**Background**

Children's hospitals and rehabilitation clinics need a continuous passive motion (CPM) machine for the knee. It lies on the bed and slowly bends and straightens one leg after surgery, under supervision. Adult machines are too long and too strong for patients of 5 to 12 years. The clinics own the machines, move them between beds and repair them in their own workshops.

**Goals**

- Move the knee from -5 to 120 degrees, with the hip following to as much as 100 degrees.
- At top speed, complete one full bend within 60 s.
- Carry a leg of up to 10 kg, left or right, without conversion.
- Fit lower legs of 200 to 300 mm from knee to ankle, and thighs of 230 to 330 mm.
- Hold the ankle anywhere from square to 35 degrees pointed.
- Turn back when the child resists, at a setting from 3 to 10 N m.
- Give the patient a hand-held stop that works even if the electronics hang. Hold position when power fails.

**Constraints**

- 300 machines a year; works cost about 1,100 euros, with tooling spread over five years.
- At most 370 mm wide in use. Stored within 800 x 370 x 400 mm, hand control and cords apart. At most 13 kg.
- No part may reach up beside the child's pelvis.
- Use for six hours a day. Surfaces are wiped with disinfectant; the foot's padding comes off without tools.
- 220 V, 50 Hz, 70 W at most, through a detachable cord with an IEC 60320 C13 connector. IEC 60601-1 applies.
- Wearing parts must be replaceable with hand tools.
- The maker is a medium-sized medical equipment firm with machining, sheet metal, welding, polishing, upholstery and electronics assembly. Regional suppliers offer plastics processing, casting, forging, extrusion, gear cutting and coating.

# The design

**What the leg asks of the machine**

A 10 kg leg weighs 98 N. The knee must travel 125 degrees while the frame follows thighs and calves of different lengths. The hardest place is near extension, where the linkage has its worst leverage. There I estimate 190 N at the drive for leg and frame, and design for a working load of 245 N.

**A hip with no hinge beside the child**

The plain answer is a thigh bar hinged at the hip, with the foot on a slide. That hinge has to stand beside the pelvis, with one arm in the groin, and the brief forbids it. I let the thigh frame hang between the knee hinges and two 100 mm curved links instead. It then swings about a point beyond the end of the machine.

Two bent rockers, pivoted 20 mm above the bed, carry the calf frame. A yoke, rigid with the calf tubes, takes the drive. Rockers, links and knees are doubled left and right, so either leg lies in the middle. The side tubes stand 236 mm apart, which leaves 192 mm between the knee drums.

**One push from under the deck**

Motors at both knees would need no linkage drive. With an 84 mm gearmotor outside each 44 mm drum, though, the machine becomes 236 + 44 + 168 = 448 mm wide, against 370 allowed. One motor on one side would twist the frame. So a single carriage in the base pushes the yoke through a slot.

A belt on a 20 mm pulley needs 400 N x 10 mm = 4 N m, as well as a brake. A Tr16 x 4 screw needs far less. The motor bridge's current ceiling holds the motor to 0.55 N m at extension; 0.55 x 2π x 0.46 / 0.004 gives about 400 N. The 24 V brushed planetary gearmotor is rated 0.9 N m at 100 rpm, so the carriage moves at 6.7 mm/s. At 46 % efficiency the screw locks itself. If friction falls and efficiency passes 50 %, only the gearmotor's drag helps, so holding without power must be tested.

The post's pivot lies 67.5 mm above the screw. At 400 N that is 27 N m, shared by two hardened 12 mm rods with two ball bushings each, 44 mm apart: 27,000 / 44 / 2 = about 310 N per bushing. The post is folded from 4 mm stainless steel, thin enough for the 8 mm slot. Its 16 mm neck sees 400 x 20.5 / 171 = 48 MPa.

The guide rods are free over 448 mm between their supports: 359 mm of travel, an 80 mm carriage, 6 mm of buffers and 3 mm of overrun. The fixed bearing sits on a nose that enters a notch in the carriage, so it takes no length from the stroke.

**Fitting the frame to the child**

The calf rods slide in 20 mm tubes and set the calf from 180 to 330 mm. A screw's dog point in a closed groove ends the travel both ways. To reach the short end, each rod must pass the knee's centre. The tubes therefore lie 7 mm above the knee axle, and the axle is scalloped. The rockers telescope by 42 mm to set the thigh. Star knobs clamp both.

The leg frame is stainless 304 tube, sawn or bent, welded and polished. It survives disinfectant and needs only jigs at 300 a year. The two calf blocks each join two tubes at 28 degrees and guide the sliding rod, so they are investment cast in aluminium A356 and then bored.

**Knees that take the stop**

Drum and tongue are moulded in glass-filled nylon. Each serves both sides, so two moulds make four pieces per machine. Hard stops stand at -9 and 124 degrees, and limit switches open at -7 and 122. If the drive stalls on the extension stop with the best screw and the rated leg's weight behind it, I estimate 33 N m, or 16.5 N m per knee. Over 15 mm that puts 1,100 N on a hardened 5 mm dowel, or 1,100 / (5 x 6.9) = 32 MPa on average in the two cheeks. Their edges see more, so the stop has to be tested. The axle runs in brass bushes that can be pressed out and replaced.

**The base and its skin**

A folded 2 mm steel tray carries the drive, the electronics and the sockets of the support rods. The cover is 3 mm ABS, vacuum formed. An injection mould for a 585 x 228 mm cover would have only 1,500 machines to pay for it in five years; a one-sided forming tool suits the cost aim. Two 6 mm aluminium rails stiffen the deck beside the slot, and rubber lips narrow it to 4.6 mm. Two small feet under the support rods' bends carry the hip end.

**Padding and foot**

Cross straps of leatherette carry foam pads under calf and thigh, all closed by hook and loop tape. The footplate tilts from 18 degrees drawn up to 42 degrees pointed, and swivels 20 degrees each way. The boot is held by hook tape and pulls off for cleaning.

**Force, stop and wiring**

A potentiometer in the left knee shapes the motor's current ceiling, from 400 N at -5 degrees to 50 N at 120. Below that ceiling the controller turns back at the set resistance while the knee bends. The latching stop button on the pendant carries the coil current of the motor's relay. Pressing it, or pulling the cord, cuts the motor without software. A motor that is merely cut off turns freely but for its drag, so the relay needs a second, changeover pole that joins the motor's two leads as it drops. The wiring doesn't have it yet.

The mains run is one short sheathed cable from inlet to enclosed medical supply; everything beyond is 24 V or less. A coiled five-core cord follows the moving frame to the knee. Motor, screw, bearings, supply, displays and knobs are bought.

**Putting it together and opening it**

The limit switches and the motor go into the tray first. Screw, carriage and guides are built aside as one unit, slid into its coupling and bolted down. Electronics, support frame and cover follow, then rockers, calf frame, thigh frame, links and foot unit. Knobs, pads, pivot bushes and the foot unit are reached from outside. The drive is not: the leg frame has to be unpinned and moved clear before the cover lifts. I accept that for a smooth, wipeable base.

**Check against the brief**

- Knee -5 to 120 degrees: met at both ends of the rocker setting, with strokes of 319 and 316 mm inside the carriage's 359 mm of travel.
- Hip to 100 degrees: met only with the rockers closed. Fully open they give 78, so this is missed for longer thighs. Rockers and links must be laid out anew to reach it at every thigh length, which may lengthen the machine.
- Full bend: met, 319 / 6.67 = 48 s.
- Leg of 10 kg: 400 N available against 245 N; to be tested on a dummy leg.
- Either leg: met by the symmetrical frame.
- Lower leg: met, 180 to 330 mm.
- Thigh: missed at the top. It suits 218 to 255 mm best and is usable to about 280; beyond that the virtual hip wanders too far. The new linkage must keep it near the child's hip up to 330 mm.
- Ankle: met, to 42 degrees pointed.
- Turning back at 3 to 10 N m: to be tested while bending, missed while straightening. Near extension leg and frame then push with 21 x 190 / 400 = 10 N m, so the motor doesn't feel a child resist. A force sensor at the clevis must, and must cut the relay by itself at a limit to be worked out. The drive's own ceiling is about 21 N m, and could reach 33 with the best screw and the leg's weight behind it.
- Stop: to be tested; its circuit needs no software. Holding without power: to be tested. Once the relay also shorts the motor as it drops, a slipping screw should only let the leg creep down.
- Size: met, 332 mm wide over the knobs, and about 680 x 332 x 345 mm stored.
- Mass: estimated at 10 to 11.5 kg; to be weighed.
- Pelvis kept free: met by the base, but missed at full bend with the rockers closed, when the upper ends of the links come beside the hip joint. The new linkage must keep them short of it.
- Six hours a day, and disinfectant on plastics, on padding and at the slot: to be tested. Removable boot: met.
- Power: met, about 26 W for the motor and 10 W for the electronics before supply losses. At 36 W the supply would have to lose nearly half its input to reach 70 W.
- Mains inlet: met, IEC 60320 C14. IEC 60601-1: to be tested.
- Hand-tool repair: met for the pads; to be tested for the pressed bushes and knee axles, and for the drive, where it is slow and one bearing must be pulled off the screw to change the nut.
- Cost: not costed; pieces, bought parts and tooling must be priced against the 1,100 euros before release. The formed cover, welded tube, shared knee mouldings and brakeless screw serve it.

Two weak spots remain. Small gaps can pinch: about 2.5 mm between rocker and cover at the stop, 4.4 mm between foot unit and deck with the longest calf, and 2.3 mm between clevis and deck at extension. The machine therefore needs supervision. That isn't enough: all three places must be closed to fingers and hands, or keep the gaps of ISO 13854: 25 mm where only a finger fits in, 100 mm where a hand does. The child's knee also rides 15 to 25 mm above the hinge, because bow and deck leave no room to sink lower. The new leg frame must make that room, so that knee and hinge line up.

To do next; the model that follows has none of it yet, and both hold up its release:

1. Redraw leg frame and cover, then work out size, bending time, drive force and mass again.
2. Add the sensor and its cut-out, and the relay's shorting pole.

design.py (build123d, millimetres) builds the pieces and their assembly, and ends with product, the parts list, where each made piece names the folder of its shop programs. Its other words: bodies: what moves as one, the first standing still; joins: how the copies of a body hold; joints: a tree, each at 0 in the pose drawn; stops: copies that meet at the end of a range; loops: pins that close a linkage; couples: gears, screws, belts and cables; cables: drawn only; order: each copy with the way it comes from, and how far; show: about six seconds of the product at work; beside: lies by the product; bends: pressed aside as the other moves; carries: the load of its use; yearly: how many are made in a year; spec: the ratings, loads, sizes and flows of such a product; drives: what moves each axis; tools: tool points with their payload; unit: two parts of one bought reducer or screw. Part 1 of 4:

FILE: design.py
"""Pediatric knee CPM machine: a lead-screw carriage drives a six-bar leg frame to 120 degrees at the knee and 100 at the hip."""

import math
from functools import cache

from build123d import *


# x runs from the foot end to the hip. Side -1 is the patient's left, and carries the cables.
SIDES = (-1, 1)
PITCH = {1.4: 0.3, 2: 0.4, 2.5: 0.45, 3: 0.5, 4: 0.7, 5: 0.8, 6: 1}
CLEAR = {2.5: 2.9, 3: 3.4, 4: 4.5, 5: 5.5, 6: 6.6}
SUNK_HEAD = {2.5: 4.7, 3: 5.6, 4: 7.6}  # ISO 7046

# Cover
BASE_LENGTH, BASE_WIDTH, RIM_Z, COVER_DRAFT = 585, 228, 11, 2
COVER_WALL = 3
KINK_Z, FOOT_WALL_LEAN = 58, 18
HEAD_AT, HEAD_SLOPE, HEAD_END, HEAD_STEP = (95, 137), 3.5, 157, 6
DECK_AT, DECK_SLOPE, DECK_END, DECK_STEP, SHOULDER_SLOPE = (185, 94), 4, 574, 8.5, 4.8
RAMP_LEAN, SHOULDER_BEVEL, SHOULDER_R, CROWN_HALF, CROWN_START, CROWN_BEVEL, CROWN_R = 30, 7.5, 4.5, 87, 37, 11, 6
RECESS_X, RECESS_Y, RECESS_DEPTH, RECESS_R, RECESS_SPLAY = (264, 496), 52, 5, 14, 22
SLOT_X, SLOT_WIDTH = (190, 572), 8
COVER_SCREW_X, COVER_SCREW_Z = [67.5 + 150 * k for k in range(4)], 20
BEZEL, BEZEL_WINDOW, BEZEL_T = (99, 131), (70, 110), 1.5
SCREEN, SCREEN_STUDS, SCREEN_T, SCREEN_BOARD_T = (76, 118), (88, 104), 6.5, 1.6
GASKET_T, GASKET_GAP, SCREEN_SPACER, SCREEN_PAD = 1.5, 1, 5, (8, 4)  # the spacers set the gap in which the gasket is squeezed
SOCKET_AT, SOCKET_HOLE, GROMMET_AT, GROMMET_HOLE = (137, 102), 16, (512, 37), 12
INLET_Z, INLET_CUT, INLET_SCREWS = 81, (48, 28), 60  # fused and switched IEC 60320 C14 inlet
LIP, LIP_GAP = (370, 7, 1.5), 4.6
RAIL_T, RAIL_Y, RAIL_START, RAIL_FOOT = 6, 12.5, 215, 6  # a rail under each edge of the slot
RAIL_BELLY = ((150, 59), (450, 59), (558, 56.5))  # its underside, over the path of the post's foot

# Tray and what stands on it
TRAY_X, TRAY_Z, SHEET, SHEET_R, FLANGE_TOP = (9, 575), 10, 2, 2, 28
TRAY_ENDS, TRAY_END_HALF = (4, 581), 104.5  # a flange at the foot end and a tongue at the hip end reach the cover's walls
VENT, VENT_PITCH, VENTS, VENTS_X = (40, 2), 5, 13, 74  # slots for air and the buzzer under the main board, far from the mains parts
FLOOR = TRAY_Z + SHEET
FOOT_D, FOOT_Y, FRONT_FOOT_X, REAR_FOOT_X = 26, 96, 25, 535
SUPPLY, SUPPLY_AT, SUPPLY_SCREWS = (99, 52, 30), (84, 78.5), 70
SUPPLY_MAINS_PLUG, SUPPLY_PLUG, SUPPLY_SOCKET = (8, 10, 14), (7, 14, 14), 6  # neither plug enters the other's header
BOARD, BOARD_AT, BOARD_SCREWS, BOARD_T, STANDOFF = (110, 56), (63, -76), (101, 47), 1.6, 10
BOARD_PLUGS = {
    "supply": (-36, 21), "motor": (-22, 19), "encoder": (-8, 22.5), "limits": (33, 22.5), "knee": (38.5, -21.5), "pendant": (3.5, -23),
    "screen": (-27, -23),
}
EARTH_AT, CLIP_X, CLIP_Y, SUPPLY_CLIP = (24, 36), (200, 290, 380), -99, (98, 64)
SWITCH, SWITCH_SCREWS, SWITCH_REACH, SWITCH_PRESS, SWITCH_SETTING, SWITCH_LIFT = (10, 20, 6.4), 9.5, 10, 3, 6, 8
CLINCH_M4, CLINCH_M5, CLINCH_M6 = 5.4, 6.4, 8.7

# Drive
SCREW_Z, SCREW_D, SCREW_LEAD, JOURNAL, SHAFT_D = 35, 16, 4, 10, 8
STROKE, CLOSED_STROKE = (-114, 205), (-71, 245)
TRAVEL, OVERRUN = (STROKE[0], CLOSED_STROKE[1]), 1.5  # of the carriage over all settings; from there to the buffers
FLEXED = 222  # where the knee meets its stop, with the rockers open
MOTOR_FACE, MOTOR_D, MOTOR_LENGTH, MOTOR_PILOT, MOTOR_PCD = 93, 42, 84, 25, 35
MOUNT_X, MOUNT_Y, MOUNT_D, MOUNT_H = (43, 77), 36, 12, 10
BRACKET_HALF, BRACKET_TAB, BRACKET_END, BRACKET_SPAN = 45, 18, 35, 19
COUPLING_X, COUPLING_D, HUB_LENGTH, JAW_ROOM = 98, 20, 8, 9
PLATE, HEAD_PLATE_X, TAIL_PLATE_X, PLATE_SCREWS = (10, 94, 40), 140, 565, 25
WING_X, NOSE_HALF, COUPLING_ROOM, NOSE_SCREWS = 117, 21, 14, 14
BEARING, BEARING_RELIEF, RETAINER_SCREWS, SPACER = (26, 8), 21, 17, (14, 2.5)  # 6000 ball bearing
GUIDE_D, GUIDE_Y, BUFFER = 12, 38, (24, 3)
BUSHING, BUSHING_SPACER = (21, 30), (20, 2, 14)  # two LM12UU ball bushings on each rod, and the tube between them
CIRCLIP, CIRCLIP_GROOVE, CIRCLIP_LAND = (22, 1), 1.1, 1.8  # DIN 472 ring for a 21 bore
CARRIAGE, CARRIAGE_NOTCH, CARRIAGE_BACK = (80, 102, 32), (35, 50), 42.5
NUT_D, NUT_LENGTH, NUT_FLANGE, NUT_SCREWS = 26, 36, (48, 30, 6), 19
POST_T, POST_R, POST_HALF, POST_HEEL, POST_FOOT = 4, 5, 8, (-47, -7), 32
POST_WAIST, POST_SCREWS = (66, 74, 82), ((-39, 21), (-14, 21))
SOCKET, SOCKET_X = (60, 34, 20), 544
SOCKET_SCREWS, ROD_SCREW_X = ((-23, -11), (23, -11)), 556

# Hip end
TRACK, HIP = 118, (650, 20)  # half the distance between the side tubes; the rockers' pivot
SUPPORT_D, SUPPORT_Y, SUPPORT_R, SUPPORT_START = 12, 85, 12, 516
CROSS_D, CROSS_X = 10, 599
CROSS_WALL = 1.5
HIP_FOOT, HIP_FOOT_ANGLE = (12, 4, 8), 60  # its diameter and stud, and how far round the support rod's bend it stands
BLOCK_R, BLOCK_W, BLOCK_TOP, BLOCK_BEVEL, BLOCK_SOCKET = 17, 22, 30, 7, 25
CAP_D, CAP_T, HIP_BUSH, HIP_BUSH_BORE = 30, 2, (16, 14), 8

# Rockers and links
ROCKER_ANGLE, ROCKER_OFFSET, ROCKER_START, ROCKER_CORNER, ROCKER_BEND, ROCKER_R, ROCKER_TOP = 38, 20, 85, 230, 46, 40, 51
SMALL_TUBE, BIG_TUBE = 18, 20
ROCKER_WALL, TUBE_WALL, CALF_WALL, BOW_WALL, ROCKER_ROD_WALL, CALF_ROD_WALL = 1.8, 2, 2.5, 1.5, 3, 3
ROD_D, COLLAR_AT = 14, 105
ROCKER_ROD, ROCKER_TRAVEL = 177, 42  # the rockers close by this much for a shorter thigh
STOP_PIN, STOP_PIN_AT, ROCKER_SLOT, ROD_FLAT = 3, 158, 4, (8, 0.5)  # a cross pin in a slot of the rod ends that travel both ways
FORK_BODY, FORK_SPIGOT, FORK_SLOT, FORK_DEPTH, FORK_SEAT = 14, 10, 4.4, 11, 6.5
FORK_HEAD, FORK_KEY = (10, 6), (4, 3)
BOSS_D, BOSS_OUT, PIN_D, PIN_LENGTH, CLIP_GROOVE, BOSS_TIP = 14, 18, 10, 6.2, (9, 1.15), 27
PIVOT_HEAD, PIVOT_THREAD, THREAD_RELIEF, SCREW_SLOT = (13, 5), 8, 2, (1.5, 2)
LINK_LENGTH, LINK_WIDTH, LINK_T, LINK_R, LINK_EYE, WASHER = 100, 18, 3, 200, 12, (16, 1.5)
EYE_D, EYE_PIN = 9, 6

# Calf frame; its lengths run from the knee toward the foot
CALF_ANGLE, CALF_LENGTH, CALF_RANGE, KNEE_OFFSET = 14, 201, (180, 330), 7
LUG_AT, LUG_DROP, LUG_HALF, LUG_R = 82, 24, 12, 9
CALF_TUBE, CALF_SCREWS = (28, 134), (39, 112)
SLEEVE_D, BRANCH_D, CALF_BLOCK, CALF_KNOB_AT, KNOB_BOSS = 26, 25, (96, 168), 149, (14, 15.5)
YOKE_AT, YOKE_ANGLE, YOKE_SOCKET, YOKE_SCREW, YOKE_LENGTH, YOKE_R = 100, 28, (38, 63), 44, 171, 36
CLEVIS_DROP, CLEVIS_LEAN, CLEVIS_HALF, CLEVIS_W, CLEVIS_TOP, CLEVIS_HEAD = 31, 14, 7.5, 18, 25, (9, 2.5)
SLEEVE_SCREW, SINK = 2.5, 0.5  # the heads lie under the crown of their sleeves
CALF_ROD, ROD_GUIDE, ROD_CHAMFER = (7, 192), 14.2, 0.6  # past the ankle and toward the knee
CALF_GROOVE, DOG = (5, 1.7), (4.5, 3)  # a screw's dog point runs in a closed groove of the rod, which ends CALF_RANGE both ways

# Knee
KNEE_R, KNEE_W, KNEE_COVER_T, KNEE_SCREWS = 25, 44, 2.5, 17.5
KNEE_FLOOR, KNEE_RIM, KNEE_STOPS, KNEE_NOTCH, LEAD_WAY = 15, 3, (-9, 124), (280, 5), (3, 21.8, 19)
TONGUE_R, TONGUE_W, TONGUE_NECK, TONGUE_SLEEVE, TONGUE_BORE, SLOT_FLARE = 20, 23, 22, (26, 68), 12.5, 3
KNEE_PIN, KNEE_PIN_AT, PIN_SLOT, TONGUE_SPOKE = (5, 35), (15, 330), 5.5, 5  # the extension stop: a dowel through cheeks and tongue
AXLE_D, AXLE_HEAD, AXLE_KEY, AXLE_KNURL = 8, (10.5, 4.2), (4, 3.5, 4), 21
AXLE_JOURNALS, AXLE_PLAY, KNEE_BUSH = (9, 6), 0.04, (12, 3.2)
AXLE_FLAT, AXLE_SCALLOP = 3.5, (16, 7.7)  # the flat clocks the axle in the tongue, and the calf rod passes through the scallop
STRIKER, STRIKER_REACH = (2, 18), 13
KNEE_SWITCH, KNEE_SWITCH_AT, KNEE_SWITCH_SCREWS, KNEE_LEAF = (8.2, 2.7, 5.5), (9.7, 0.8), (1.4, 4), (2, 1.8, 0.15)
SWITCH_PLATE, SWITCH_PLATE_T = ((5.8, 19), (-1.8, 8.6)), 1  # from and to, along the striker and away from it
PLATE_SLOT, PLATE_PEG, PLATE_CLAMP = (2.2, 16.6, 1.6), 1.4, (2, 5.4)  # its width, radius and setting range; where peg and M2 screw stand
MOULD_DRAFT = 1

# Thigh frame; its lengths run from the knee toward the hip
THIGH_LENGTH, THIGH_TUBE, THIGH_SLEEVE, THIGH_SCREW = 157, (24, 170), 58, 44
BOW_D, BOW_AT, BOW_ANGLE, BOW_R, TIE_AT = 16, 159, 45, 155, (62, 66)

# Foot unit, about the ankle
FOOT_ANGLE, ANKLE_Y, DISC, ANKLE_HUB, ANKLE_SPIGOT = 6, 93, (51, 5), (23, 36), 10
ARC_R, ARC_SLOT, ARC_SPAN, ANKLE_KNOB = 19, 6.5, (150, 262), 174
PLATE_T, PLATE_R, STIRRUP_HALF, STIRRUP_BACK = 3, 5, 26, 45
SOLE_HALF, SOLE_SPAN, TOE_R, HEEL_LIP = 40, (-36, 138), 30, 15
HEEL_HALF, HEEL_R = 28, 8  # the heel is narrow and round, so that it clears the deck at any swivel
SWIVEL_AT, SWIVEL_R, SWIVEL_RANGE = -5, 24, 20
SOLE_PAD, SOLE_PAD_T = (44, -27, 142), 5
HEEL_CUP, HEEL_CUP_T = (41, 4, 67, 20), 4
BOOT_STRAP, BOOT_STRAP_AT, BOOT_ARCH, BOOT_R, BOOT_T, BOOT_HEM = 47, (30, 78), 0, 21, 3, 20

# Straps and pads
STRAP_W, STRAP_T, STITCH, STITCH_LINES = 26, 2, (0.4, 0.3), (2.5, 5)
TAPE_W, TAPE_T, HOOK_LENGTH = 25, 1, 40  # hook and loop tape
LET_OUT, STRAP_FLAT = {"calf": 40, "thigh": 10}, 150  # by how much a cross strap's loop tape is longer than its hook tape
STRAP_AT = {"calf knee": -56, "calf foot": -109, "thigh knee": 42, "thigh hip": 130}
CALF_SLING, THIGH_SLING = (9, 7), (-3, 24)  # height of the straps under the pad, and the angle at which they dip to it
PAD_W, PAD_T, PAD_HALF, PAD_FOLD, PAD_LEAD, PAD_FALL, PAD_AT = 105, 5, 65, 8, 20, 4.5, (-73, 78)
FLAP, EAR, EAR_R, BINDING = {-1: 132, 1: 120}, {-1: 40, 1: 12}, 30, (7, 1.5)  # the calf's flap closes toward -y, the thigh's the other way
PAD_STRAP, PAD_TAPE_W = (82, 110, 1.5), 50
PAD_STRAP_TUCK, PAD_TAB, PAD_TAB_HEM = 87, 52, 10  # the strap's free end is folded under, and the tab that it closes on lies in the pad

# Pendant
PENDANT_AT, PENDANT_H, PENDANT_SEAM, PENDANT_WALL, PENDANT_EDGE = (261, -265, 5), 31, 8, 2.5, 6.5
PENDANT_FRONT, PENDANT_BACK, PENDANT_NOTCH, PENDANT_CROWN, PENDANT_R = (96, -53), (88, 44), (44, 6), 53, 18
PENDANT_WINDOW, GRIP_X, GRIP_INSET, GRIP_DEPTH = (104, 58), 60, 8.5, 0.6
SURROUND_HALF, SURROUND_DEPTH, WINDOW_BEVEL = 57, 0.4, 1.2
GRIP_RIB, GRIP_RIBS, GRIP_PITCH, GRIP_AT = (14, 2, 0.3), 10, 6, (71.5, -5)
STOP_AT, STOP_HOLE, STOP_BODY = (2.4, 16), 7, (10, 13)  # the stop button in the back wall: degrees round it, and height
PENDANT_SCREEN, PENDANT_SCREEN_SCREWS, PENDANT_SCREWS, PENDANT_FEET = (116, 70), (128, 56), (156, 64), (128, 60)
PENDANT_BOARD, PENDANT_BOARD_SCREWS, PENDANT_BOARD_Z, PENDANT_CABLE = (70, 36), (61, 27), 9, 8
CORD_LOOP = (163, -383, 10)  # where its spare cord is tied
PENDANT_POST = 20  # where the screw posts of the two shells meet
PENDANT_PLUGS = {"cable": (0, 11, 90), "screen": (-28, 0, 180), "stop": (28, 0, 0)}  # side entry: x, y, and the way that each mouth faces
SIDE_HEADER, SCREEN_HEADER_AT = (10, 7.6, 4.8), (-54, 16)  # JST PH, under the screen and clear of the board

ON, UNDER = (Align.CENTER, Align.CENTER, Align.MIN), (Align.CENTER, Align.CENTER, Align.MAX)
X, Y, Z = Vector(1, 0, 0), Vector(0, 1, 0), Vector(0, 0, 1)


def sin(angle):
    return math.sin(math.radians(angle))


def cos(angle):
    return math.cos(math.radians(angle))


def tan(angle):
    return math.tan(math.radians(angle))


def polar(r, angle):
    return (r * cos(angle), r * sin(angle))


def grid(size):
    return [(i * size[0] / 2, j * size[1] / 2) for i in SIDES for j in SIDES]


def frame(x, z, angle):
    """A place in the side view, whose x axis rises by angle."""
    return Pos(x, 0, z) * Rot(0, -angle, 0)


def aim(at, z, x=None):
    return Location(Plane(at, x_dir=x, z_dir=z))


def outward(side, x, y, z):
    """A place on one side of the machine, whose z axis points away from the middle."""
    return aim((x, side * y, z), Y * side, X)


def spot(place, x=0, y=0, z=0):
    return (place * Pos(x, y, z)).position


def way(place, x, y, z):
    return (spot(place, x, y, z) - place.position).normalized()


def rise(a, b):
    return math.degrees(math.atan2(b.Z - a.Z, b.X - a.X))


def apex(a, reach_a, b, reach_b):
    """Where two links that pivot at a and b meet, on the hip side."""
    span = (b - a).length
    turn = math.degrees(math.acos((reach_a**2 + span**2 - reach_b**2) / (2 * reach_a * span)))
    return spot(frame(a.X, a.Z, rise(a, b) + turn), reach_a)


# The linkage, worked out from the hip pivot
ROCKER = frame(*HIP, -ROCKER_ANGLE)
FORK = ROCKER * frame(-ROCKER_CORNER, ROCKER_OFFSET, 90 - ROCKER_BEND) * Pos(0, 0, ROCKER_TOP)
LUG, COLLAR = FORK.position, spot(ROCKER, -COLLAR_AT, 0, ROCKER_OFFSET)
CALF = frame(LUG.X, LUG.Z, CALF_ANGLE) * Pos(LUG_AT, 0, LUG_DROP)
KNEE = spot(CALF, 0, 0, -KNEE_OFFSET)
TIP = apex(KNEE, math.hypot(THIGH_LENGTH, KNEE_OFFSET), COLLAR, LINK_LENGTH)
THIGH_ANGLE = rise(KNEE, TIP) - math.degrees(math.atan2(KNEE_OFFSET, THIGH_LENGTH))
DRUM = frame(KNEE.X, KNEE.Z, THIGH_ANGLE)
THIGH = DRUM * Pos(0, 0, KNEE_OFFSET)
LINK = frame(COLLAR.X, COLLAR.Z, rise(COLLAR, TIP))
BRANCH = frame(-YOKE_AT, 0, YOKE_ANGLE)
YOKE = CALF * BRANCH
HANGER = Pos(spot(YOKE, -YOKE_LENGTH)) * Rot(0, CLEVIS_LEAN, 0) * Pos(0, 0, -CLEVIS_DROP)
CLEVIS = HANGER.position
FOOT = CALF * frame(-CALF_LENGTH, 0, FOOT_ANGLE)
CARRIAGE_X = CLEVIS.X - CARRIAGE_BACK

# Faces of the cover that carry something
HEAD = frame(*HEAD_AT, -HEAD_SLOPE)
DECK = frame(*DECK_AT, -DECK_SLOPE)
KINK_X = (KINK_Z - RIM_Z) * tan(COVER_DRAFT)
INLET = aim((KINK_X + (INLET_Z - KINK_Z) * tan(FOOT_WALL_LEAN), 0, INLET_Z), (-cos(FOOT_WALL_LEAN), 0, sin(FOOT_WALL_LEAN)), -Y)
PENDANT = Pos(*PENDANT_AT)


def side_wall(side, x, z):
    """A place on the outside of the cover's long wall."""
    return aim((x, side * (BASE_WIDTH / 2 - (z - RIM_Z) * tan(COVER_DRAFT)), z), (0, side * cos(COVER_DRAFT), sin(COVER_DRAFT)), X)


# Features. A place's z axis points out of the face that a hole enters.
def peg(d, height, *places, draft=0, mode=Mode.ADD):
    with Locations(*(places or [Pos()])):
        if draft:
            Cone(d / 2, d / 2 - height * tan(draft), height, align=ON, mode=mode)
        else:
            Cylinder(d / 2, height, align=ON, mode=mode)


def hole(d, depth, *places):
    with Locations(*(places or [Pos()])):
        Cylinder(d / 2, depth, align=UNDER, mode=Mode.SUBTRACT)


def tapped(d, depth, *places):
    """A blind thread, drilled three pitches deeper."""
    hole(d, depth, *places)
    hole(d - PITCH[d], depth + 3 * PITCH[d], *places)


def sunk(d, depth, *places, sink=0):
    """A clearance hole with a 90 degree countersink."""
    head, clear = SUNK_HEAD[d] + 2 * sink, CLEAR[d]
    for place in places:
        plane = Plane(place if isinstance(place, Location) else Pos(place))
        profile = [(0, 0.5), (head + 1, 0.5), (clear, (clear - head) / 2), (clear, -depth), (0, -depth)]
        turned(profile, Mode.SUBTRACT, Plane(plane.origin, plane.x_dir, -plane.y_dir), Axis(plane.origin, plane.z_dir))


def lead_in(d, *places, size=0.5):
    """A chamfer at the mouth of a bore."""
    with Locations(*places):
        Cone(d / 2 - size, d / 2 + size, 2 * size, align=UNDER, mode=Mode.SUBTRACT)


def brick(x, y, z, mode=Mode.ADD):
    """A block between pairs of coordinates."""
    with Locations((min(x), min(y), min(z))):
        Box(*(abs(b - a) for a, b in (x, y, z)), align=Align.MIN, mode=mode)


def turned(profile, mode=Mode.ADD, plane=Plane.XZ, axis=Axis.Z):
    """Revolves a closed profile of (diameter, z)."""
    with BuildSketch(plane, mode=Mode.PRIVATE) as half:
        with BuildLine():
            Polyline([(d / 2, z) for d, z in profile], close=True)
        make_face()
    revolve(half.sketch, axis, mode=mode)


def rounded(corners, plane=Plane.XY):
    """An outline through corners (x, y, radius)."""
    with BuildSketch(plane, mode=Mode.PRIVATE) as outline:
        with BuildLine():
            Polyline([c[:2] for c in corners], close=True)
        make_face()
        for x, y, r in corners:
            if r:
                fillet(outline.vertices().sort_by_distance((x, y, 0))[0], r)
    return outline.sketch


def arc_slot(centre, r, span, width):
    with BuildSketch(mode=Mode.PRIVATE) as slot:
        with BuildLine(mode=Mode.PRIVATE) as middle:
            CenterArc(centre, r, span[0], span[1] - span[0])
        SlotArc(middle.wire(), width)
    return slot.sketch


def course(points, radii):
    """Start, heading and steps of a line through points with bent corners. A step is a length, or (radius, angle to the left)."""
    legs = [Vector(*b) - Vector(*a) for a, b in zip(points, points[1:])]
    heads = [math.degrees(math.atan2(v.Y, v.X)) for v in legs]
    turns = [(b - a + 180) % 360 - 180 for a, b in zip(heads, heads[1:])]
    cuts = [0, *(r * tan(abs(t) / 2) for r, t in zip(radii, turns)), 0]
    steps = []
    for k, leg in enumerate(legs):
        steps += [leg.length - cuts[k] - cuts[k + 1], *zip(radii[k : k + 1], turns[k : k + 1])]
    return points[0], heads[0], steps


def centre_line(route, plane):
    start, heading, steps = route
    with BuildLine(mode=Mode.PRIVATE) as line:
        at = Vector(*start)
        for step in steps:
            if isinstance(step, tuple):
                at = JernArc(at, polar(1, heading), *step) @ 1
                heading += step[1]
            else:
                at = Line(at, at + Vector(*polar(step, heading))) @ 1
    return Wire([plane * edge for edge in line.edges()])


def route_start(route, plane):
    return Plane(plane.from_local_coords(route[0]), x_dir=plane.z_dir, z_dir=plane.x_dir * cos(route[1]) + plane.y_dir * sin(route[1]))


def strip(route, thickness, width, plane, seams=()):
    """Sheet bent along a route, half of its width to each side of the plane. Lines of stitching run along its left face, at seams."""
    with BuildSketch(route_start(route, plane), mode=Mode.PRIVATE) as section:
        Rectangle(width, thickness)
        for seam in seams:
            with Locations((seam, -thickness / 2)):
                Rectangle(STITCH[0], 2 * STITCH[1], mode=Mode.SUBTRACT)
    sweep(section.sketch, centre_line(route, plane))


def edge_seams(width):
    return [s * (width / 2 - inset) for s in SIDES for inset in STITCH_LINES]


def bent_tube(route, d, wall, plane):
    with BuildSketch(route_start(route, plane), mode=Mode.PRIVATE) as section:
        Circle(d / 2)
        if wall:
            Circle(d / 2 - wall, mode=Mode.SUBTRACT)
    sweep(section.sketch, centre_line(route, plane))


def straight_tube(d, wall, start, end):
    with BuildSketch(Plane.YZ.offset(start), mode=Mode.PRIVATE) as section:
        Circle(d / 2)
        Circle(d / 2 - wall, mode=Mode.SUBTRACT)
    extrude(section.sketch, end - start)


def in_corner(part, edge):
    """Whether the part closes more than half way round the edge."""
    ring = Edge.make_circle(0.15, Plane(edge @ 0.5, z_dir=edge % 0.5))
    return sum(part.is_inside(ring @ (k / 18)) for k in range(18)) > 10


def across(d, length, *places):
    """A hole right through, to both sides of its place."""
    with Locations(*places):
        Cylinder(d / 2, length, mode=Mode.SUBTRACT)


# ---- Base ----
def crossing(a, b):
    """Where two lines (x, z, angle) of the side view meet."""
    run = ((b[0] - a[0]) * sin(b[2]) - (b[1] - a[1]) * cos(b[2])) / sin(b[2] - a[2])
    return a[0] + run * cos(a[2]), a[1] + run * sin(a[2])


def side_profile(lines, radii, inset):
    """The side view that lines (x, z, angle) enclose, clockwise from the foot end, moved inward by inset. A hollow corner has a negative radius."""
    lines = [(x + inset * sin(a), z - inset * cos(a), a) for x, z, a in lines]
    bed = (0, -20, 180)
    corners = [(*crossing(a, b), abs(r - inset)) for a, b, r in zip(lines, lines[1:], radii)]
    return rounded([(*crossing(bed, lines[0]), 0), *corners, (*crossing(lines[-1], bed), 0)], Plane.XZ)


def flank_edges(part):
    """The edges round the two flat flanks of a tier, less those on the bed."""
    flanks = part.faces().sort_by(Axis.Y)
    return [e for f in (flanks[0], flanks[-1]) for e in f.edges() if e.center().Z > -19]


@cache
def cover_body(inset):
    """The solid under the cover's outside (inset 0), or under its inside."""
    ramp_top = HEAD_AT[1] - (HEAD_END - HEAD_AT[0]) * tan(HEAD_SLOPE)
    shoulder_lines = [
        (0, RIM_Z, 90 - COVER_DRAFT),
        (KINK_X, KINK_Z, 90 - FOOT_WALL_LEAN),
        (HEAD_AT[0], HEAD_AT[1] - HEAD_STEP, -HEAD_SLOPE),
        (HEAD_END - DECK_STEP, ramp_top, RAMP_LEAN - 90),
        (DECK_AT[0], DECK_AT[1] - DECK_STEP, -SHOULDER_SLOPE),
        (BASE_LENGTH, RIM_Z, COVER_DRAFT - 90),
    ]
    crown_lines = [
        (CROWN_START, HEAD_AT[1], 90 - FOOT_WALL_LEAN),
        (*HEAD_AT, -HEAD_SLOPE),
        (HEAD_END, ramp_top, RAMP_LEAN - 90),
        (*DECK_AT, -DECK_SLOPE),
        (DECK_END, DECK_AT[1] - (DECK_END - DECK_AT[0]) * tan(DECK_SLOPE), FOOT_WALL_LEAN - 90),
    ]
    half = BASE_WIDTH / 2 - inset / cos(COVER_DRAFT)
    with BuildPart(mode=Mode.PRIVATE) as shoulder:
        extrude(side_profile(shoulder_lines, (40, 10, 14, -10, 10), inset), BASE_WIDTH, both=True)
        with BuildSketch(Plane.YZ):
            Polygon(*[(s * (half - (z - RIM_Z) * tan(COVER_DRAFT)), z) for s, z in ((-1, -30), (1, -30), (1, 160), (-1, 160))], align=None)
        extrude(amount=2 * BASE_LENGTH, both=True, mode=Mode.INTERSECT)
        chamfer(flank_edges(shoulder), SHOULDER_BEVEL - inset * (2 - math.sqrt(2)))
        rims = [e for face in shoulder.faces() if 0.5 < abs(face.normal_at().Y) < 0.9 for e in face.edges() if e.center().Z > -19]
        fillet([e for e in rims if rims.count(e) == 1], SHOULDER_R - inset)
    with BuildPart(mode=Mode.PRIVATE) as crown:
        extrude(side_profile(crown_lines, (15, 20, -8, 15), inset), CROWN_HALF + CROWN_BEVEL - inset, both=True)
        bevel = CROWN_BEVEL - inset * (2 - math.sqrt(2))
        chamfer(flank_edges(crown), bevel)
        top = CROWN_HALF + CROWN_BEVEL - inset - bevel
        fillet([e for e in crown.edges() if e.center().Z > -19 and all(abs(abs(v.Y) - top) < 0.01 for v in e.vertices())], CROWN_R - inset)
        split(bisect_by=Plane.XY.offset(KINK_Z - 12), keep=Keep.TOP)
    with BuildPart(mode=Mode.PRIVATE) as body:
        add([shoulder.part, crown.part])
        grow = inset * tan(45 / 2)
        back, deep = RECESS_DEPTH - grow, 80
        start, end = RECESS_X[0] - DECK_AT[0] + back, RECESS_X[1] - DECK_AT[0] - back
        floor = [
            (start, 0, RECESS_R - back), (end, 0, RECESS_R - back), (end + deep * tan(RECESS_SPLAY), deep, 0),
            (start - deep * tan(RECESS_SPLAY), deep, 0),
        ]
        for s in SIDES:
            corners = [(x, s * (RECESS_Y + back + y), r) for x, y, r in floor[::s]]
            extrude(rounded(corners, Plane(DECK).offset(-RECESS_DEPTH - inset)), RECESS_DEPTH + 4, taper=-45, mode=Mode.SUBTRACT)
        split(bisect_by=Plane.XY.offset(RIM_Z - 3 * inset), keep=Keep.TOP)
    return body.part


COVER_SCREWS = [side_wall(s, x, COVER_SCREW_Z) for s in SIDES for x in COVER_SCREW_X]
INLET_HOLES = [INLET * Pos(s * INLET_SCREWS / 2, 0) for s in SIDES]
ROD_NOTCH = (SUPPORT_D + 1, SUPPORT_D + 1 + HIP[1] - RIM_Z)  # open to the rim, so that the cover lifts off the support rods
ROD_NOTCHES = [aim((BASE_LENGTH, s * SUPPORT_Y, (HIP[1] + RIM_Z) / 2), X, Y) for s in SIDES]
STUD_HOLES = [HEAD * Pos(*p) for p in grid(SCREEN_STUDS)]


def make_cover():
    with BuildPart() as cover:
        add(cover_body(0))
        add(cover_body(COVER_WALL), mode=Mode.SUBTRACT)
        with BuildSketch(Plane.XY.offset(KINK_Z - 6)):
            with Locations((sum(SLOT_X) / 2, 0)):
                SlotOverall(SLOT_X[1] - SLOT_X[0], SLOT_WIDTH)
            with Locations((HEAD_AT[0], 0)):
                RectangleRounded(SCREEN[0] + 3, SCREEN[1] + 3, 3.5)
        extrude(amount=100, mode=Mode.SUBTRACT)
        with BuildSketch(Plane(INLET)):
            RectangleRounded(*INLET_CUT, 3.5)
        extrude(amount=5, both=True, mode=Mode.SUBTRACT)
        across(CLEAR[3], 10, *INLET_HOLES)
        across(CLEAR[SCREEN_SPACER], 10, *STUD_HOLES)
        across(SOCKET_HOLE, 10, side_wall(-1, *SOCKET_AT))
        across(GROMMET_HOLE, 10, side_wall(-1, *GROMMET_AT))
        with BuildSketch(*map(Plane, ROD_NOTCHES)):
            RectangleRounded(*ROD_NOTCH, SUPPORT_D / 2)
        extrude(amount=6, both=True, mode=Mode.SUBTRACT)
        sunk(4, 5, *COVER_SCREWS)
    return cover.part


def make_bezel():
    with BuildPart() as bezel:
        with BuildSketch():
            RectangleRounded(*BEZEL, 4)
            RectangleRounded(*BEZEL_WINDOW, 1, mode=Mode.SUBTRACT)
            with Locations(*grid(SCREEN_STUDS)):
                Circle(3 / 2, mode=Mode.SUBTRACT)  # flush clinch studs
        extrude(amount=BEZEL_T)
    return bezel.part


def make_bezel_gasket():
    """Closed-cell foam, which seals the bezel to the glass and to the cover."""
    with BuildPart() as gasket:
        with BuildSketch():
            RectangleRounded(*BEZEL, 4)
            RectangleRounded(*(size + 2 for size in BEZEL_WINDOW), 1, mode=Mode.SUBTRACT)
            with Locations(*grid(SCREEN_STUDS)):
                Circle(SCREEN_SPACER / 2, mode=Mode.SUBTRACT)
        extrude(amount=GASKET_T)
    return gasket.part


def make_slot_lip():
    with BuildPart() as lip:
        Box(*LIP, align=UNDER)
    return lip.part


def make_deck_rail():
    """Bonded under the deck, it stands on the head block's nose and on the bearing plate. At 250 N the deck sinks by 3 at most."""
    rest, start, end = FLOOR + PLATE[2], HEAD_PLATE_X - PLATE[0], TAIL_PLATE_X + RAIL_FOOT
    deck = [(x, DECK_AT[1] - (x - DECK_AT[0]) * tan(DECK_SLOPE) - COVER_WALL / cos(DECK_SLOPE)) for x in (TAIL_PLATE_X - RAIL_FOOT, RAIL_START)]
    with BuildPart() as rail:
        with BuildSketch():
            Polygon(
                (start, rest), (HEAD_PLATE_X, rest), *RAIL_BELLY, (TAIL_PLATE_X, rest), (end, rest), (end, rest + RAIL_FOOT), *deck,
                (start, rest + 2 * RAIL_FOOT), align=None,
            )
        extrude(amount=RAIL_T / 2, both=True)
    return rail.part


def flange_y(z):
    """The outside of the tray's flange, on which the cover's wall lies."""
    return BASE_WIDTH / 2 - COVER_WALL / cos(COVER_DRAFT) - (z - RIM_Z) * tan(COVER_DRAFT)


TRAY_CORNERS = [
    (s * (flange_y(z) - SHEET / 2 / cos(COVER_DRAFT)), z)
    for s, z in ((-1, FLANGE_TOP), (-1, TRAY_Z + SHEET / 2), (1, TRAY_Z + SHEET / 2), (1, FLANGE_TOP))
]
TRAY_ROUTE = course(TRAY_CORNERS, [SHEET_R + SHEET / 2] * 2)
END_ROUTE = course([
    (TRAY_ENDS[0] + SHEET / 2, FLANGE_TOP), (TRAY_ENDS[0] + SHEET / 2, TRAY_Z + SHEET / 2), (TRAY_ENDS[1], TRAY_Z + SHEET / 2),
], [SHEET_R + SHEET / 2])
PLATE_X = (WING_X - PLATE[0] / 2, TAIL_PLATE_X + PLATE[0] / 2)
HEAD_SCREWS = [(x - PLATE[0] / 2, s * y) for x, y in ((WING_X, PLATE_SCREWS), (HEAD_PLATE_X, NOSE_SCREWS)) for s in SIDES]
SWITCH_X = [CARRIAGE_X + end + s * (CARRIAGE[0] / 2 + OVERRUN - SWITCH[1] / 2) for s, end in zip(SIDES, TRAVEL)]
SWITCH_Y = -CARRIAGE[1] / 2 - SWITCH_REACH
FOOT_IN_SOCKET = (REAR_FOOT_X - SOCKET_X, FOOT_Y - SUPPORT_Y)
TRAY_HOLES = {  # what each group of holes takes: its diameter and places
    "plates": (CLEAR[5], [*HEAD_SCREWS, *[(PLATE_X[1], s * PLATE_SCREWS) for s in SIDES]]),
    "sockets": (CLEAR[5], [(SOCKET_X + x, s * (SUPPORT_Y + y)) for s in SIDES for x, y in SOCKET_SCREWS]),
    "rods": (CLEAR[5], [(ROD_SCREW_X, s * SUPPORT_Y) for s in SIDES]),
    "rear feet": (CLEAR[5], [(REAR_FOOT_X, s * FOOT_Y) for s in SIDES]),
    "front feet": (CLINCH_M5, [(FRONT_FOOT_X, s * (FOOT_Y - 3)) for s in SIDES]),
    "mounts": (CLEAR[4], [(x, s * MOUNT_Y) for x in MOUNT_X for s in SIDES]),
    "supply": (CLEAR[3], [(SUPPLY_AT[0] + x, SUPPLY_AT[1] + y) for x, y in grid((SUPPLY_SCREWS, SUPPLY[1] - 20))]),
    "standoffs": (4.2, [(BOARD_AT[0] + x, BOARD_AT[1] + y) for x, y in grid(BOARD_SCREWS)]),
    "earth": (4, [EARTH_AT]),
}
SWITCH_HOLES = [(x + s * SWITCH_SCREWS / 2, SWITCH_Y) for x in SWITCH_X for s in SIDES]


def make_tray():
    with BuildPart() as tray:
        strip(TRAY_ROUTE, SHEET, TRAY_X[1] - TRAY_X[0], Plane.YZ.offset(sum(TRAY_X) / 2))
        strip(END_ROUTE, SHEET, 2 * TRAY_END_HALF, Plane.XZ)
        for d, places in TRAY_HOLES.values():
            hole(d, SHEET, *[(x, y, FLOOR) for x, y in places])
        with BuildSketch(Plane.XY.offset(TRAY_Z)):  # each limit switch is slid until it trips just past the end of the travel
            with Locations(*[(x, SWITCH_Y) for x in SWITCH_X]):
                SlotCenterToCenter(SWITCH_SCREWS + SWITCH_SETTING, 2.4)
            with Locations((VENTS_X, BOARD_AT[1])), GridLocations(VENT_PITCH, 0, VENTS, 1):
                SlotOverall(*VENT, rotation=90)
        extrude(amount=SHEET, mode=Mode.SUBTRACT)
        hole(CLINCH_M4, COVER_WALL + SHEET + 1, *COVER_SCREWS)
    return tray.part


MOUNT_TOP = FLOOR + MOUNT_H
MOTOR_SCREWS = [polar(MOTOR_PCD / 2, 45 + 90 * k) for k in range(4)]
BRACKET_ROUTE = course([
    (MOTOR_FACE + SHEET / 2, SCREW_Z + BRACKET_SPAN), (MOTOR_FACE + SHEET / 2, MOUNT_TOP + SHEET / 2), (BRACKET_END, MOUNT_TOP + SHEET / 2),
], [SHEET_R + SHEET / 2])


def make_motor_bracket():
    tab_in = BRACKET_HALF - BRACKET_TAB
    with BuildPart() as bracket:
        for s in SIDES:
            strip(BRACKET_ROUTE, SHEET, BRACKET_TAB, Plane.XZ.offset(s * MOUNT_Y))
        with BuildSketch(Plane.YZ.offset(MOTOR_FACE)):
            with Locations((0, SCREW_Z)):
                Rectangle(2 * (tab_in - 2 * SHEET), 2 * BRACKET_SPAN)
            with Locations((0, SCREW_Z + BRACKET_SPAN)):
                Rectangle(2 * tab_in, SCREW_Z + BRACKET_SPAN - MOUNT_TOP - 3 * SHEET, align=(Align.CENTER, Align.MAX))
            with Locations((0, SCREW_Z)):
                Circle(MOTOR_PILOT / 2 + 0.1, mode=Mode.SUBTRACT)
                with Locations(*MOTOR_SCREWS):
                    Circle(CLEAR[4] / 2, mode=Mode.SUBTRACT)
        extrude(amount=SHEET)
        hole(CLEAR[4], SHEET, *[(x, y, MOUNT_TOP + SHEET) for x, y in TRAY_HOLES["mounts"][1]])
    return bracket.part


PLATE_Z = (FLOOR - SCREW_Z, FLOOR - SCREW_Z + PLATE[2])
WING = WING_X - HEAD_PLATE_X
HEAD_TAPS = [aim((x - HEAD_PLATE_X, y, PLATE_Z[0]), -Z) for x, y in HEAD_SCREWS]


def drive_seats(rod_face):
    """The seat of a bearing at the origin, and those of the guide rods with their set screws."""
    t, top = PLATE[0], PLATE_Z[1]
    seat, rods = aim((0, 0, 0), X), [aim((rod_face, s * GUIDE_Y, 0), X) for s in SIDES]
    hole(*BEARING, seat)
    hole(BEARING_RELIEF, t, seat)
    hole(GUIDE_D, t, *rods)
    lead_in(BEARING[0], seat)
    lead_in(GUIDE_D, *rods)
    hole(5, top, *[(rod_face - t / 2, s * GUIDE_Y, top) for s in SIDES])


def make_head_block():
    """Its nose holds the fixed bearing and enters the carriage's notch; its wings hold the guide rods. Origin as for the bearing plate."""
    t, width, _ = PLATE
    with BuildPart() as block:
        brick((WING - t, WING), (-width / 2, width / 2), PLATE_Z)
        brick((WING, 0), (-NOSE_HALF, NOSE_HALF), PLATE_Z)
        brick((WING - t, -t), (-COUPLING_ROOM, COUPLING_ROOM), PLATE_Z, Mode.SUBTRACT)
        drive_seats(WING)
        tapped(3, 7.5, *[aim((0, s * RETAINER_SCREWS, 0), X) for s in SIDES])
        tapped(5, 12, *HEAD_TAPS)
    return block.part


def make_bearing_plate():
    """Origin on the screw's axis, in the face that takes the bearing."""
    t, width, _ = PLATE
    with BuildPart() as plate:
        brick((-t, 0), (-width / 2, width / 2), PLATE_Z)
        drive_seats(0)
        tapped(5, 12, *[aim((-t / 2, s * PLATE_SCREWS, PLATE_Z[0]), -Z) for s in SIDES])
    return plate.part


def make_retainer():
    with BuildPart() as retainer:
        with BuildSketch():
            RectangleRounded(2 * NOSE_HALF + 2, BEARING[0] + 4, 6)
            Circle(BEARING_RELIEF / 2, mode=Mode.SUBTRACT)
            with GridLocations(2 * RETAINER_SCREWS, 0, 2, 1):
                Circle(CLEAR[3] / 2, mode=Mode.SUBTRACT)
        extrude(amount=SHEET)
    return retainer.part


def ring_profile(d, bore, length):
    return [(bore, 0), (d, 0), (d, length), (bore, length)]


def make_ring(d, bore, length):
    with BuildPart() as ring:
        turned(ring_profile(d, bore, length))
    return ring.part


def make_bearing_spacer():
    return make_ring(SPACER[0], JOURNAL + 0.2, SPACER[1])


GUIDE_LENGTH = TAIL_PLATE_X - WING_X + 2 * PLATE[0]


def make_guide_rod():
    with BuildPart() as rod:
        peg(GUIDE_D, GUIDE_LENGTH)
        chamfer(rod.edges().filter_by(GeomType.CIRCLE), 0.4)
    return rod.part


NOTCH_FLOOR = CARRIAGE_NOTCH[0] - CARRIAGE[0] / 2
POST_TAPS = [(CARRIAGE_BACK + x, y, CARRIAGE[2] / 2) for x, y in POST_SCREWS]


def bushing_mouths(end):
    return [aim((end * CARRIAGE[0] / 2, s * GUIDE_Y, 0), X * end, Z) for s in SIDES]


def make_carriage():
    """Origin on the screw's axis, half way along. At 400 N each of its four bushings bears 310 N of the post's moment."""
    length, _, height = CARRIAGE
    nut, mouths = aim((NOTCH_FLOOR, 0, 0), -X), bushing_mouths(-1) + bushing_mouths(1)
    with BuildPart() as carriage:
        Box(*CARRIAGE)
        brick((-length / 2, NOTCH_FLOOR), (-CARRIAGE_NOTCH[1] / 2, CARRIAGE_NOTCH[1] / 2), (-height / 2, height / 2), Mode.SUBTRACT)
        hole(NUT_D, length, nut)
        lead_in(NUT_D, nut)
        hole(BUSHING[0], length, *bushing_mouths(1))
        lead_in(BUSHING[0], *mouths)
        hole(CIRCLIP[0], CIRCLIP_GROOVE, *[p * Pos(0, 0, -CIRCLIP_LAND) for p in mouths])
        tapped(5, 10, *[aim((NOTCH_FLOOR, s * NUT_SCREWS, 0), -X) for s in SIDES])
        tapped(5, 9.5, *POST_TAPS)
    return carriage.part


def make_bushing_spacer():
    d, wall, length = BUSHING_SPACER
    with BuildPart() as spacer:
        straight_tube(d, wall, -length / 2, length / 2)
    return spacer.part


CARRIAGE_TOP = SCREW_Z + CARRIAGE[2] / 2
POST_ROUTE = course([(0, POST_WAIST[0]), (0, CARRIAGE_TOP + POST_T / 2), (POST_FOOT, CARRIAGE_TOP + POST_T / 2)], [POST_R + POST_T / 2])


def post_blade():
    """The blade that rises through the slot, in x and z. It leans toward the hip, so that the clevis reaches the slot's end."""
    root, chin, neck = POST_WAIST
    with BuildSketch(mode=Mode.PRIVATE) as blade:
        with BuildLine():
            Polyline((-POST_HALF, CLEVIS.Z), (-POST_HALF, neck), *[(x, root) for x in POST_HEEL], (POST_HALF, chin), (POST_HALF, CLEVIS.Z))
            RadiusArc((POST_HALF, CLEVIS.Z), (-POST_HALF, CLEVIS.Z), -POST_HALF)
        make_face()
    return blade.sketch


def make_post():
    with BuildPart() as post:
        strip(POST_ROUTE, POST_T, POST_HEEL[1] - POST_HEEL[0], Plane.YZ.offset(sum(POST_HEEL) / 2))
        extrude(Plane.XZ * post_blade(), POST_T / 2, both=True)
        across(EYE_D, POST_T, aim((0, 0, CLEVIS.Z), Y))
        hole(CLEAR[5], POST_T, *[(x, y, CARRIAGE_TOP + POST_T) for x, y in POST_SCREWS])
    return post.part


SOCKET_TAPS = [(x, s * y) for x, y in (*SOCKET_SCREWS, FOOT_IN_SOCKET) for s in SIDES]  # for either side


def make_rod_socket():
    with BuildPart() as socket:
        Box(*SOCKET, align=ON)
        across(SUPPORT_D + 0.1, SOCKET[0], aim((0, 0, HIP[1] - FLOOR), X))
        lead_in(SUPPORT_D + 0.1, aim((SOCKET[0] / 2, 0, HIP[1] - FLOOR), X))
        hole(5, SOCKET[2], *[(x, y, SOCKET[2]) for x, y in SOCKET_TAPS])
        hole(CLEAR[5], HIP[1] - FLOOR, aim((ROD_SCREW_X - SOCKET_X, 0, 0), -Z))
    return socket.part


# ---- Hip end ----
BLOCK_IN = TRACK - BLOCK_W / 2
SUPPORT_END = BLOCK_IN + HIP_BUSH_BORE
SUPPORT_ROUTE = course([(SUPPORT_START - HIP[0], 0), (0, 0), (0, SUPPORT_END - SUPPORT_Y)], [SUPPORT_R])
HIP_FOOT_AT = (SUPPORT_R * (sin(HIP_FOOT_ANGLE) - 1), SUPPORT_R * (1 - cos(HIP_FOOT_ANGLE)))


def make_support_rod():
    """Its bent end is the axle of a hip block; a foot is screwed under the bend."""
    with BuildPart() as rod:
        bent_tube(SUPPORT_ROUTE, SUPPORT_D, 0, Plane.XY)
        chamfer([e for f in rod.faces().filter_by(GeomType.PLANE) for e in f.edges()], 0.5)
        tapped(6, PIVOT_THREAD + 2, aim((0, SUPPORT_END - SUPPORT_Y, 0), Y))
        across(5, SUPPORT_D, (ROD_SCREW_X - HIP[0], 0, 0))
        across(HIP_FOOT[1], 2 * SUPPORT_D, HIP_FOOT_AT)
    return rod.part


def cope_length(d, host, land=0.8):
    """From the host's axis to the blunted horns of a round piece that is coped to it."""
    return math.sqrt((host / 2) ** 2 - (d / 2 - land) ** 2)


CROSS_HALF = SUPPORT_Y - cope_length(CROSS_D, SUPPORT_D)


def make_cross_member():
    with BuildPart() as member:
        straight_tube(CROSS_D, CROSS_WALL, -CROSS_HALF, CROSS_HALF)
        across(SUPPORT_D, CROSS_D, *[(s * SUPPORT_Y, 0, 0) for s in SIDES])
    return member.part

def block_outline():
    with BuildSketch(mode=Mode.PRIVATE) as outline:
        with BuildLine():
            Polyline((BLOCK_R, 0), (BLOCK_R, BLOCK_TOP - BLOCK_BEVEL), (BLOCK_R - BLOCK_BEVEL, BLOCK_TOP), (-BLOCK_R, BLOCK_TOP), (-BLOCK_R, 0))
            RadiusArc((-BLOCK_R, 0), (BLOCK_R, 0), -BLOCK_R)
        make_face()
    return outline.sketch


BLOCK_SET_SCREW = (-BLOCK_R + BLOCK_SOCKET / 2, ROCKER_OFFSET)


def hip_block(side):
    with BuildPart() as block:
        extrude(Plane.XZ * block_outline(), BLOCK_W / 2, both=True)
        chamfer([e for f in block.faces().filter_by(Axis.Y) for e in f.edges()], 1)
        across(HIP_BUSH[0], BLOCK_W, aim((0, 0, 0), Y))
        hole(CAP_D + 0.2, CAP_T, outward(side, 0, BLOCK_W / 2, 0))
        hole(ROD_D + 0.1, BLOCK_SOCKET, aim((-BLOCK_R, 0, ROCKER_OFFSET), -X))
        lead_in(HIP_BUSH[0], outward(-side, 0, BLOCK_W / 2, 0))
        lead_in(ROD_D + 0.1, aim((-BLOCK_R, 0, ROCKER_OFFSET), -X))
        hole(4, BLOCK_W / 2, outward(-side, BLOCK_SET_SCREW[0], BLOCK_W / 2, BLOCK_SET_SCREW[1]))
    return block.part


def make_left_hip_block():
    return hip_block(-1)


def make_right_hip_block():
    return hip_block(1)


def make_hip_cap():
    with BuildPart() as cap:
        peg(CAP_D, CAP_T)
    return cap.part


TIGHT, RUNNING = 0.05, 0.06  # interference of a pressed bush; play of a pivot
HIP_BUSH_D = HIP_BUSH[0] + TIGHT


def make_hip_bush():
    """A cup: the support rod ends on its floor, and the pivot screw holds it there."""
    length = HIP_BUSH[1]
    with BuildPart() as bush:
        turned([
            (SUPPORT_D + 0.1, 0), (HIP_BUSH_D, 0), (HIP_BUSH_D, length - 0.4), (HIP_BUSH_D - 0.8, length), (PIN_D + 0.1, length),
            (PIN_D + 0.1, HIP_BUSH_BORE), (SUPPORT_D + 0.1, HIP_BUSH_BORE),
        ])
    return bush.part


PIVOT_SCREW = [
    (4.8, -PIN_LENGTH - PIVOT_THREAD), (6, 0.6 - PIN_LENGTH - PIVOT_THREAD), (6, -PIN_LENGTH - THREAD_RELIEF), (4.6, -PIN_LENGTH - THREAD_RELIEF),
    (4.6, -PIN_LENGTH), (PIN_D - RUNNING - 0.6, -PIN_LENGTH), (PIN_D - RUNNING, 0.3 - PIN_LENGTH), (PIN_D - RUNNING, 0), (PIVOT_HEAD[0], 0),
    (PIVOT_HEAD[0], PIVOT_HEAD[1] - 0.8), (PIVOT_HEAD[0] - 1.6, PIVOT_HEAD[1]),
]


def solid_profile(outline):
    return [(0, outline[0][1]), *outline, (0, outline[-1][1])]


def make_pivot_screw():
    with BuildPart() as screw:
        turned(solid_profile(PIVOT_SCREW))
        with Locations((0, 0, PIVOT_HEAD[1])):
            Box(PIVOT_HEAD[0], *SCREW_SLOT, align=UNDER, mode=Mode.SUBTRACT)
    return screw.part


# ---- Rockers and links ----
ROD_ROOT = BLOCK_SOCKET - BLOCK_R
ROD_SLOT = [-STOP_PIN_AT - ROD_ROOT + ROCKER_TRAVEL / 2 + s * (ROCKER_TRAVEL - ROCKER_SLOT + STOP_PIN) / 2 for s in SIDES]
ROD_FLAT_X = BLOCK_SET_SCREW[0] - ROD_ROOT


def make_rocker_rod():
    """The hip block's set screw bears on its flat, which clocks the slot."""
    length, depth = ROD_FLAT
    with BuildPart() as rod:
        straight_tube(ROD_D, ROCKER_ROD_WALL, -ROCKER_ROD, 0)
        with BuildSketch(Plane.XZ):
            with Locations((sum(ROD_SLOT) / 2, 0)):
                SlotCenterToCenter(ROD_SLOT[1] - ROD_SLOT[0], ROCKER_SLOT)
        extrude(amount=ROD_D, both=True, mode=Mode.SUBTRACT)
        brick((ROD_FLAT_X - length / 2, ROD_FLAT_X + length / 2), (ROD_D / 2 - depth, ROD_D), (-ROD_D, ROD_D), Mode.SUBTRACT)
    return rod.part


ROCKER_ROUTE = course([
    (-ROCKER_START, 0), (-ROCKER_CORNER, 0), tuple(Vector(-ROCKER_CORNER, 0) + Vector(*polar(ROCKER_TOP - FORK_BODY, 180 - ROCKER_BEND)))[:2],
], [ROCKER_R])


def rocker_tube(side):
    with BuildPart() as tube:
        bent_tube(ROCKER_ROUTE, SMALL_TUBE, ROCKER_WALL, Plane.XZ)
        hole(CLEAR[6], SMALL_TUBE / 2, outward(side, -COLLAR_AT, SMALL_TUBE / 2, 0))
        across(STOP_PIN, 2 * SMALL_TUBE, aim((-STOP_PIN_AT, 0, 0), Y))
    return tube.part


def make_left_rocker_tube():
    return rocker_tube(-1)


def make_right_rocker_tube():
    return rocker_tube(1)


SPIGOT_D = SMALL_TUBE - 2 * ROCKER_WALL - 0.2
FORK_BLANK = [
    (SPIGOT_D - 1, -FORK_BODY - FORK_SPIGOT), (SPIGOT_D, 0.5 - FORK_BODY - FORK_SPIGOT), (SPIGOT_D, -FORK_BODY), (SMALL_TUBE, -FORK_BODY),
    (SMALL_TUBE, 0),
]


def make_rocker_fork():
    """Origin on its pivot; the pin's head lies toward -y."""
    r = SMALL_TUBE / 2
    with BuildPart() as fork:
        turned(solid_profile(FORK_BLANK))
        with BuildSketch(Plane.XZ):
            with BuildLine():
                Polyline((r, 0), (0, 0), (0, r))
                RadiusArc((0, r), (r, 0), r)
            make_face()
        revolve(axis=Axis.Z)
        brick((-r, r), (-FORK_SLOT / 2, FORK_SLOT / 2), (-FORK_DEPTH, r), Mode.SUBTRACT)
        hole(FORK_HEAD[0] + 0.5, r - FORK_SEAT, aim((0, -r, 0), -Y))
        hole(EYE_PIN + 0.1, r, aim((0, -r, 0), -Y))
        hole(5, r, aim((0, r, 0), Y))
    return fork.part


def boss_profile(host):
    return [(6, cope_length(BOSS_D, host)), (BOSS_D, cope_length(BOSS_D, host)), (BOSS_D, BOSS_OUT)]


GROOVE_AT = BOSS_OUT + PIN_LENGTH
ROCKER_BOSS = [
    (BOSS_D, BOSS_OUT), (PIN_D - RUNNING, BOSS_OUT), (PIN_D - RUNNING, GROOVE_AT), (CLIP_GROOVE[0], GROOVE_AT),
    (CLIP_GROOVE[0], GROOVE_AT + CLIP_GROOVE[1]), (PIN_D - RUNNING, GROOVE_AT + CLIP_GROOVE[1]), (PIN_D - RUNNING, BOSS_TIP - 0.3),
    (PIN_D - RUNNING - 0.6, BOSS_TIP),
]


def make_rocker_boss():
    """The link's pivot and the nut of the rocker's knob in one. Origin on the tube's axis."""
    with BuildPart() as boss:
        turned([*boss_profile(SMALL_TUBE)[:2], *ROCKER_BOSS, (6, BOSS_TIP)])
        across(SMALL_TUBE, 2 * BOSS_D, aim((0, 0, 0), X))
    return boss.part


def make_thigh_boss():
    with BuildPart() as boss:
        turned([*boss_profile(BIG_TUBE), (6, BOSS_OUT)])
        across(BIG_TUBE, 2 * BOSS_D, aim((0, 0, 0), X))
    return boss.part


def make_curved_link():
    with BuildPart() as link:
        with BuildSketch():
            with BuildLine(mode=Mode.PRIVATE) as middle:
                RadiusArc((0, 0), (LINK_LENGTH, 0), LINK_R)
            SlotArc(middle.wire(), LINK_WIDTH)
            with Locations((0, 0), (LINK_LENGTH, 0)):
                Circle(LINK_EYE / 2, mode=Mode.SUBTRACT)
        extrude(amount=LINK_T / 2, both=True)
    return link.part


LINK_BUSH = [
    (WASHER[0], 0), (WASHER[0], WASHER[1]), (LINK_EYE + TIGHT, WASHER[1]), (LINK_EYE + TIGHT, WASHER[1] + LINK_T - 0.3),
    (LINK_EYE + TIGHT - 0.4, WASHER[1] + LINK_T),
]
EYE_BUSH = [(EYE_D + TIGHT, 0), (EYE_D + TIGHT, POST_T - 0.3), (EYE_D + TIGHT - 0.4, POST_T)]


def make_link_bush():
    """Its bore closes by about 0.04 as it is pressed in."""
    with BuildPart() as bush:
        turned([(PIN_D + 0.1, 0), *LINK_BUSH, (PIN_D + 0.1, LINK_BUSH[-1][1])])
    return bush.part


def make_link_washer():
    return make_ring(WASHER[0], PIN_D + 0.2, WASHER[1])


def make_eye_bush():
    with BuildPart() as bush:
        turned([(EYE_PIN + 0.1, 0), *EYE_BUSH, (EYE_PIN + 0.1, POST_T)])
    return bush.part


# ---- Calf frame ----
def make_calf_tube():
    with BuildPart() as tube:
        straight_tube(BIG_TUBE, CALF_WALL, -CALF_TUBE[1], -CALF_TUBE[0])
        across(SLEEVE_SCREW, BIG_TUBE, *[aim((-u, 0, 0), Y) for u in CALF_SCREWS])
    return tube.part


def make_calf_lug():
    top = LUG_DROP - BIG_TUBE / 2
    with BuildPart() as lug:
        with BuildSketch():
            with BuildLine():
                Polyline((-LUG_R, 0), (-LUG_HALF, top), (LUG_HALF, top), (LUG_HALF, 0), (LUG_R, 0))
                RadiusArc((LUG_R, 0), (-LUG_R, 0), LUG_R)
            make_face()
            Circle(EYE_D / 2, mode=Mode.SUBTRACT)
        extrude(amount=POST_T / 2, both=True)
    return lug.part


YOKE_ROUTE = course([(-YOKE_SOCKET[0], -TRACK), (-YOKE_LENGTH, -TRACK), (-YOKE_LENGTH, TRACK), (-YOKE_SOCKET[0], TRACK)], [YOKE_R] * 2)
YOKE_TAPS = [aim((-YOKE_SCREW, s * TRACK, -SMALL_TUBE / 2), -Z) for s in SIDES]


def make_drive_yoke():
    with BuildPart() as yoke:
        bent_tube(YOKE_ROUTE, SMALL_TUBE, TUBE_WALL, Plane.XY)
        across(3, 2 * TUBE_WALL + 2, *YOKE_TAPS)
    return yoke.part


def clevis_outline():
    with BuildSketch(mode=Mode.PRIVATE) as outline:
        Circle(CLEVIS_HALF)
        Rectangle(2 * CLEVIS_HALF, CLEVIS_TOP, align=(Align.CENTER, Align.MIN))
        with Locations((0, CLEVIS_DROP)):
            Circle(SMALL_TUBE / 2, mode=Mode.SUBTRACT)
    return outline.sketch


def make_clevis():
    with BuildPart() as clevis:
        extrude(Plane.XZ * clevis_outline(), CLEVIS_W / 2, both=True)
        brick((-CLEVIS_W, CLEVIS_W), (-FORK_SLOT / 2, FORK_SLOT / 2), (-CLEVIS_W, FORK_DEPTH), Mode.SUBTRACT)
        hole(CLEVIS_HEAD[0] + 0.5, CLEVIS_HEAD[1], outward(-1, 0, CLEVIS_W / 2, 0))
        hole(EYE_PIN + 0.1, CLEVIS_W / 2, outward(-1, 0, CLEVIS_W / 2, 0))
        hole(5, CLEVIS_W / 2, outward(1, 0, CLEVIS_W / 2, 0))
    return clevis.part


PIN_SHANK, PIN_TIP = FORK_SEAT + FORK_SLOT / 2 - 0.1, -FORK_SEAT - CLEVIS_W / 2
EYE_SHANK = [
    (4, PIN_TIP), (5, PIN_TIP + 0.5), (5, -PIN_SHANK - THREAD_RELIEF), (3.9, -PIN_SHANK - THREAD_RELIEF), (3.9, -PIN_SHANK), (EYE_PIN, -PIN_SHANK),
    (EYE_PIN, 0),
]
CLEVIS_PIN = [*EYE_SHANK, (CLEVIS_HEAD[0], 0), CLEVIS_HEAD]
FORK_PIN = [*EYE_SHANK, (FORK_HEAD[0], 0), (FORK_HEAD[0], FORK_HEAD[1] - 0.5), (FORK_HEAD[0] - 1, FORK_HEAD[1])]


def make_fork_pin():
    """A shoulder screw: the lug's bush runs on its plain shank."""
    key, depth = FORK_KEY
    with BuildPart() as pin:
        turned(solid_profile(FORK_PIN))
        floor = FORK_HEAD[1] - depth - 0.5
        turned([(0, floor - key / 2 * tan(20)), (key, floor), (key, floor + 1), (0, floor + 1)], Mode.SUBTRACT)  # room for the broach's chips
        recess(key, FORK_HEAD[1], depth)
    return pin.part
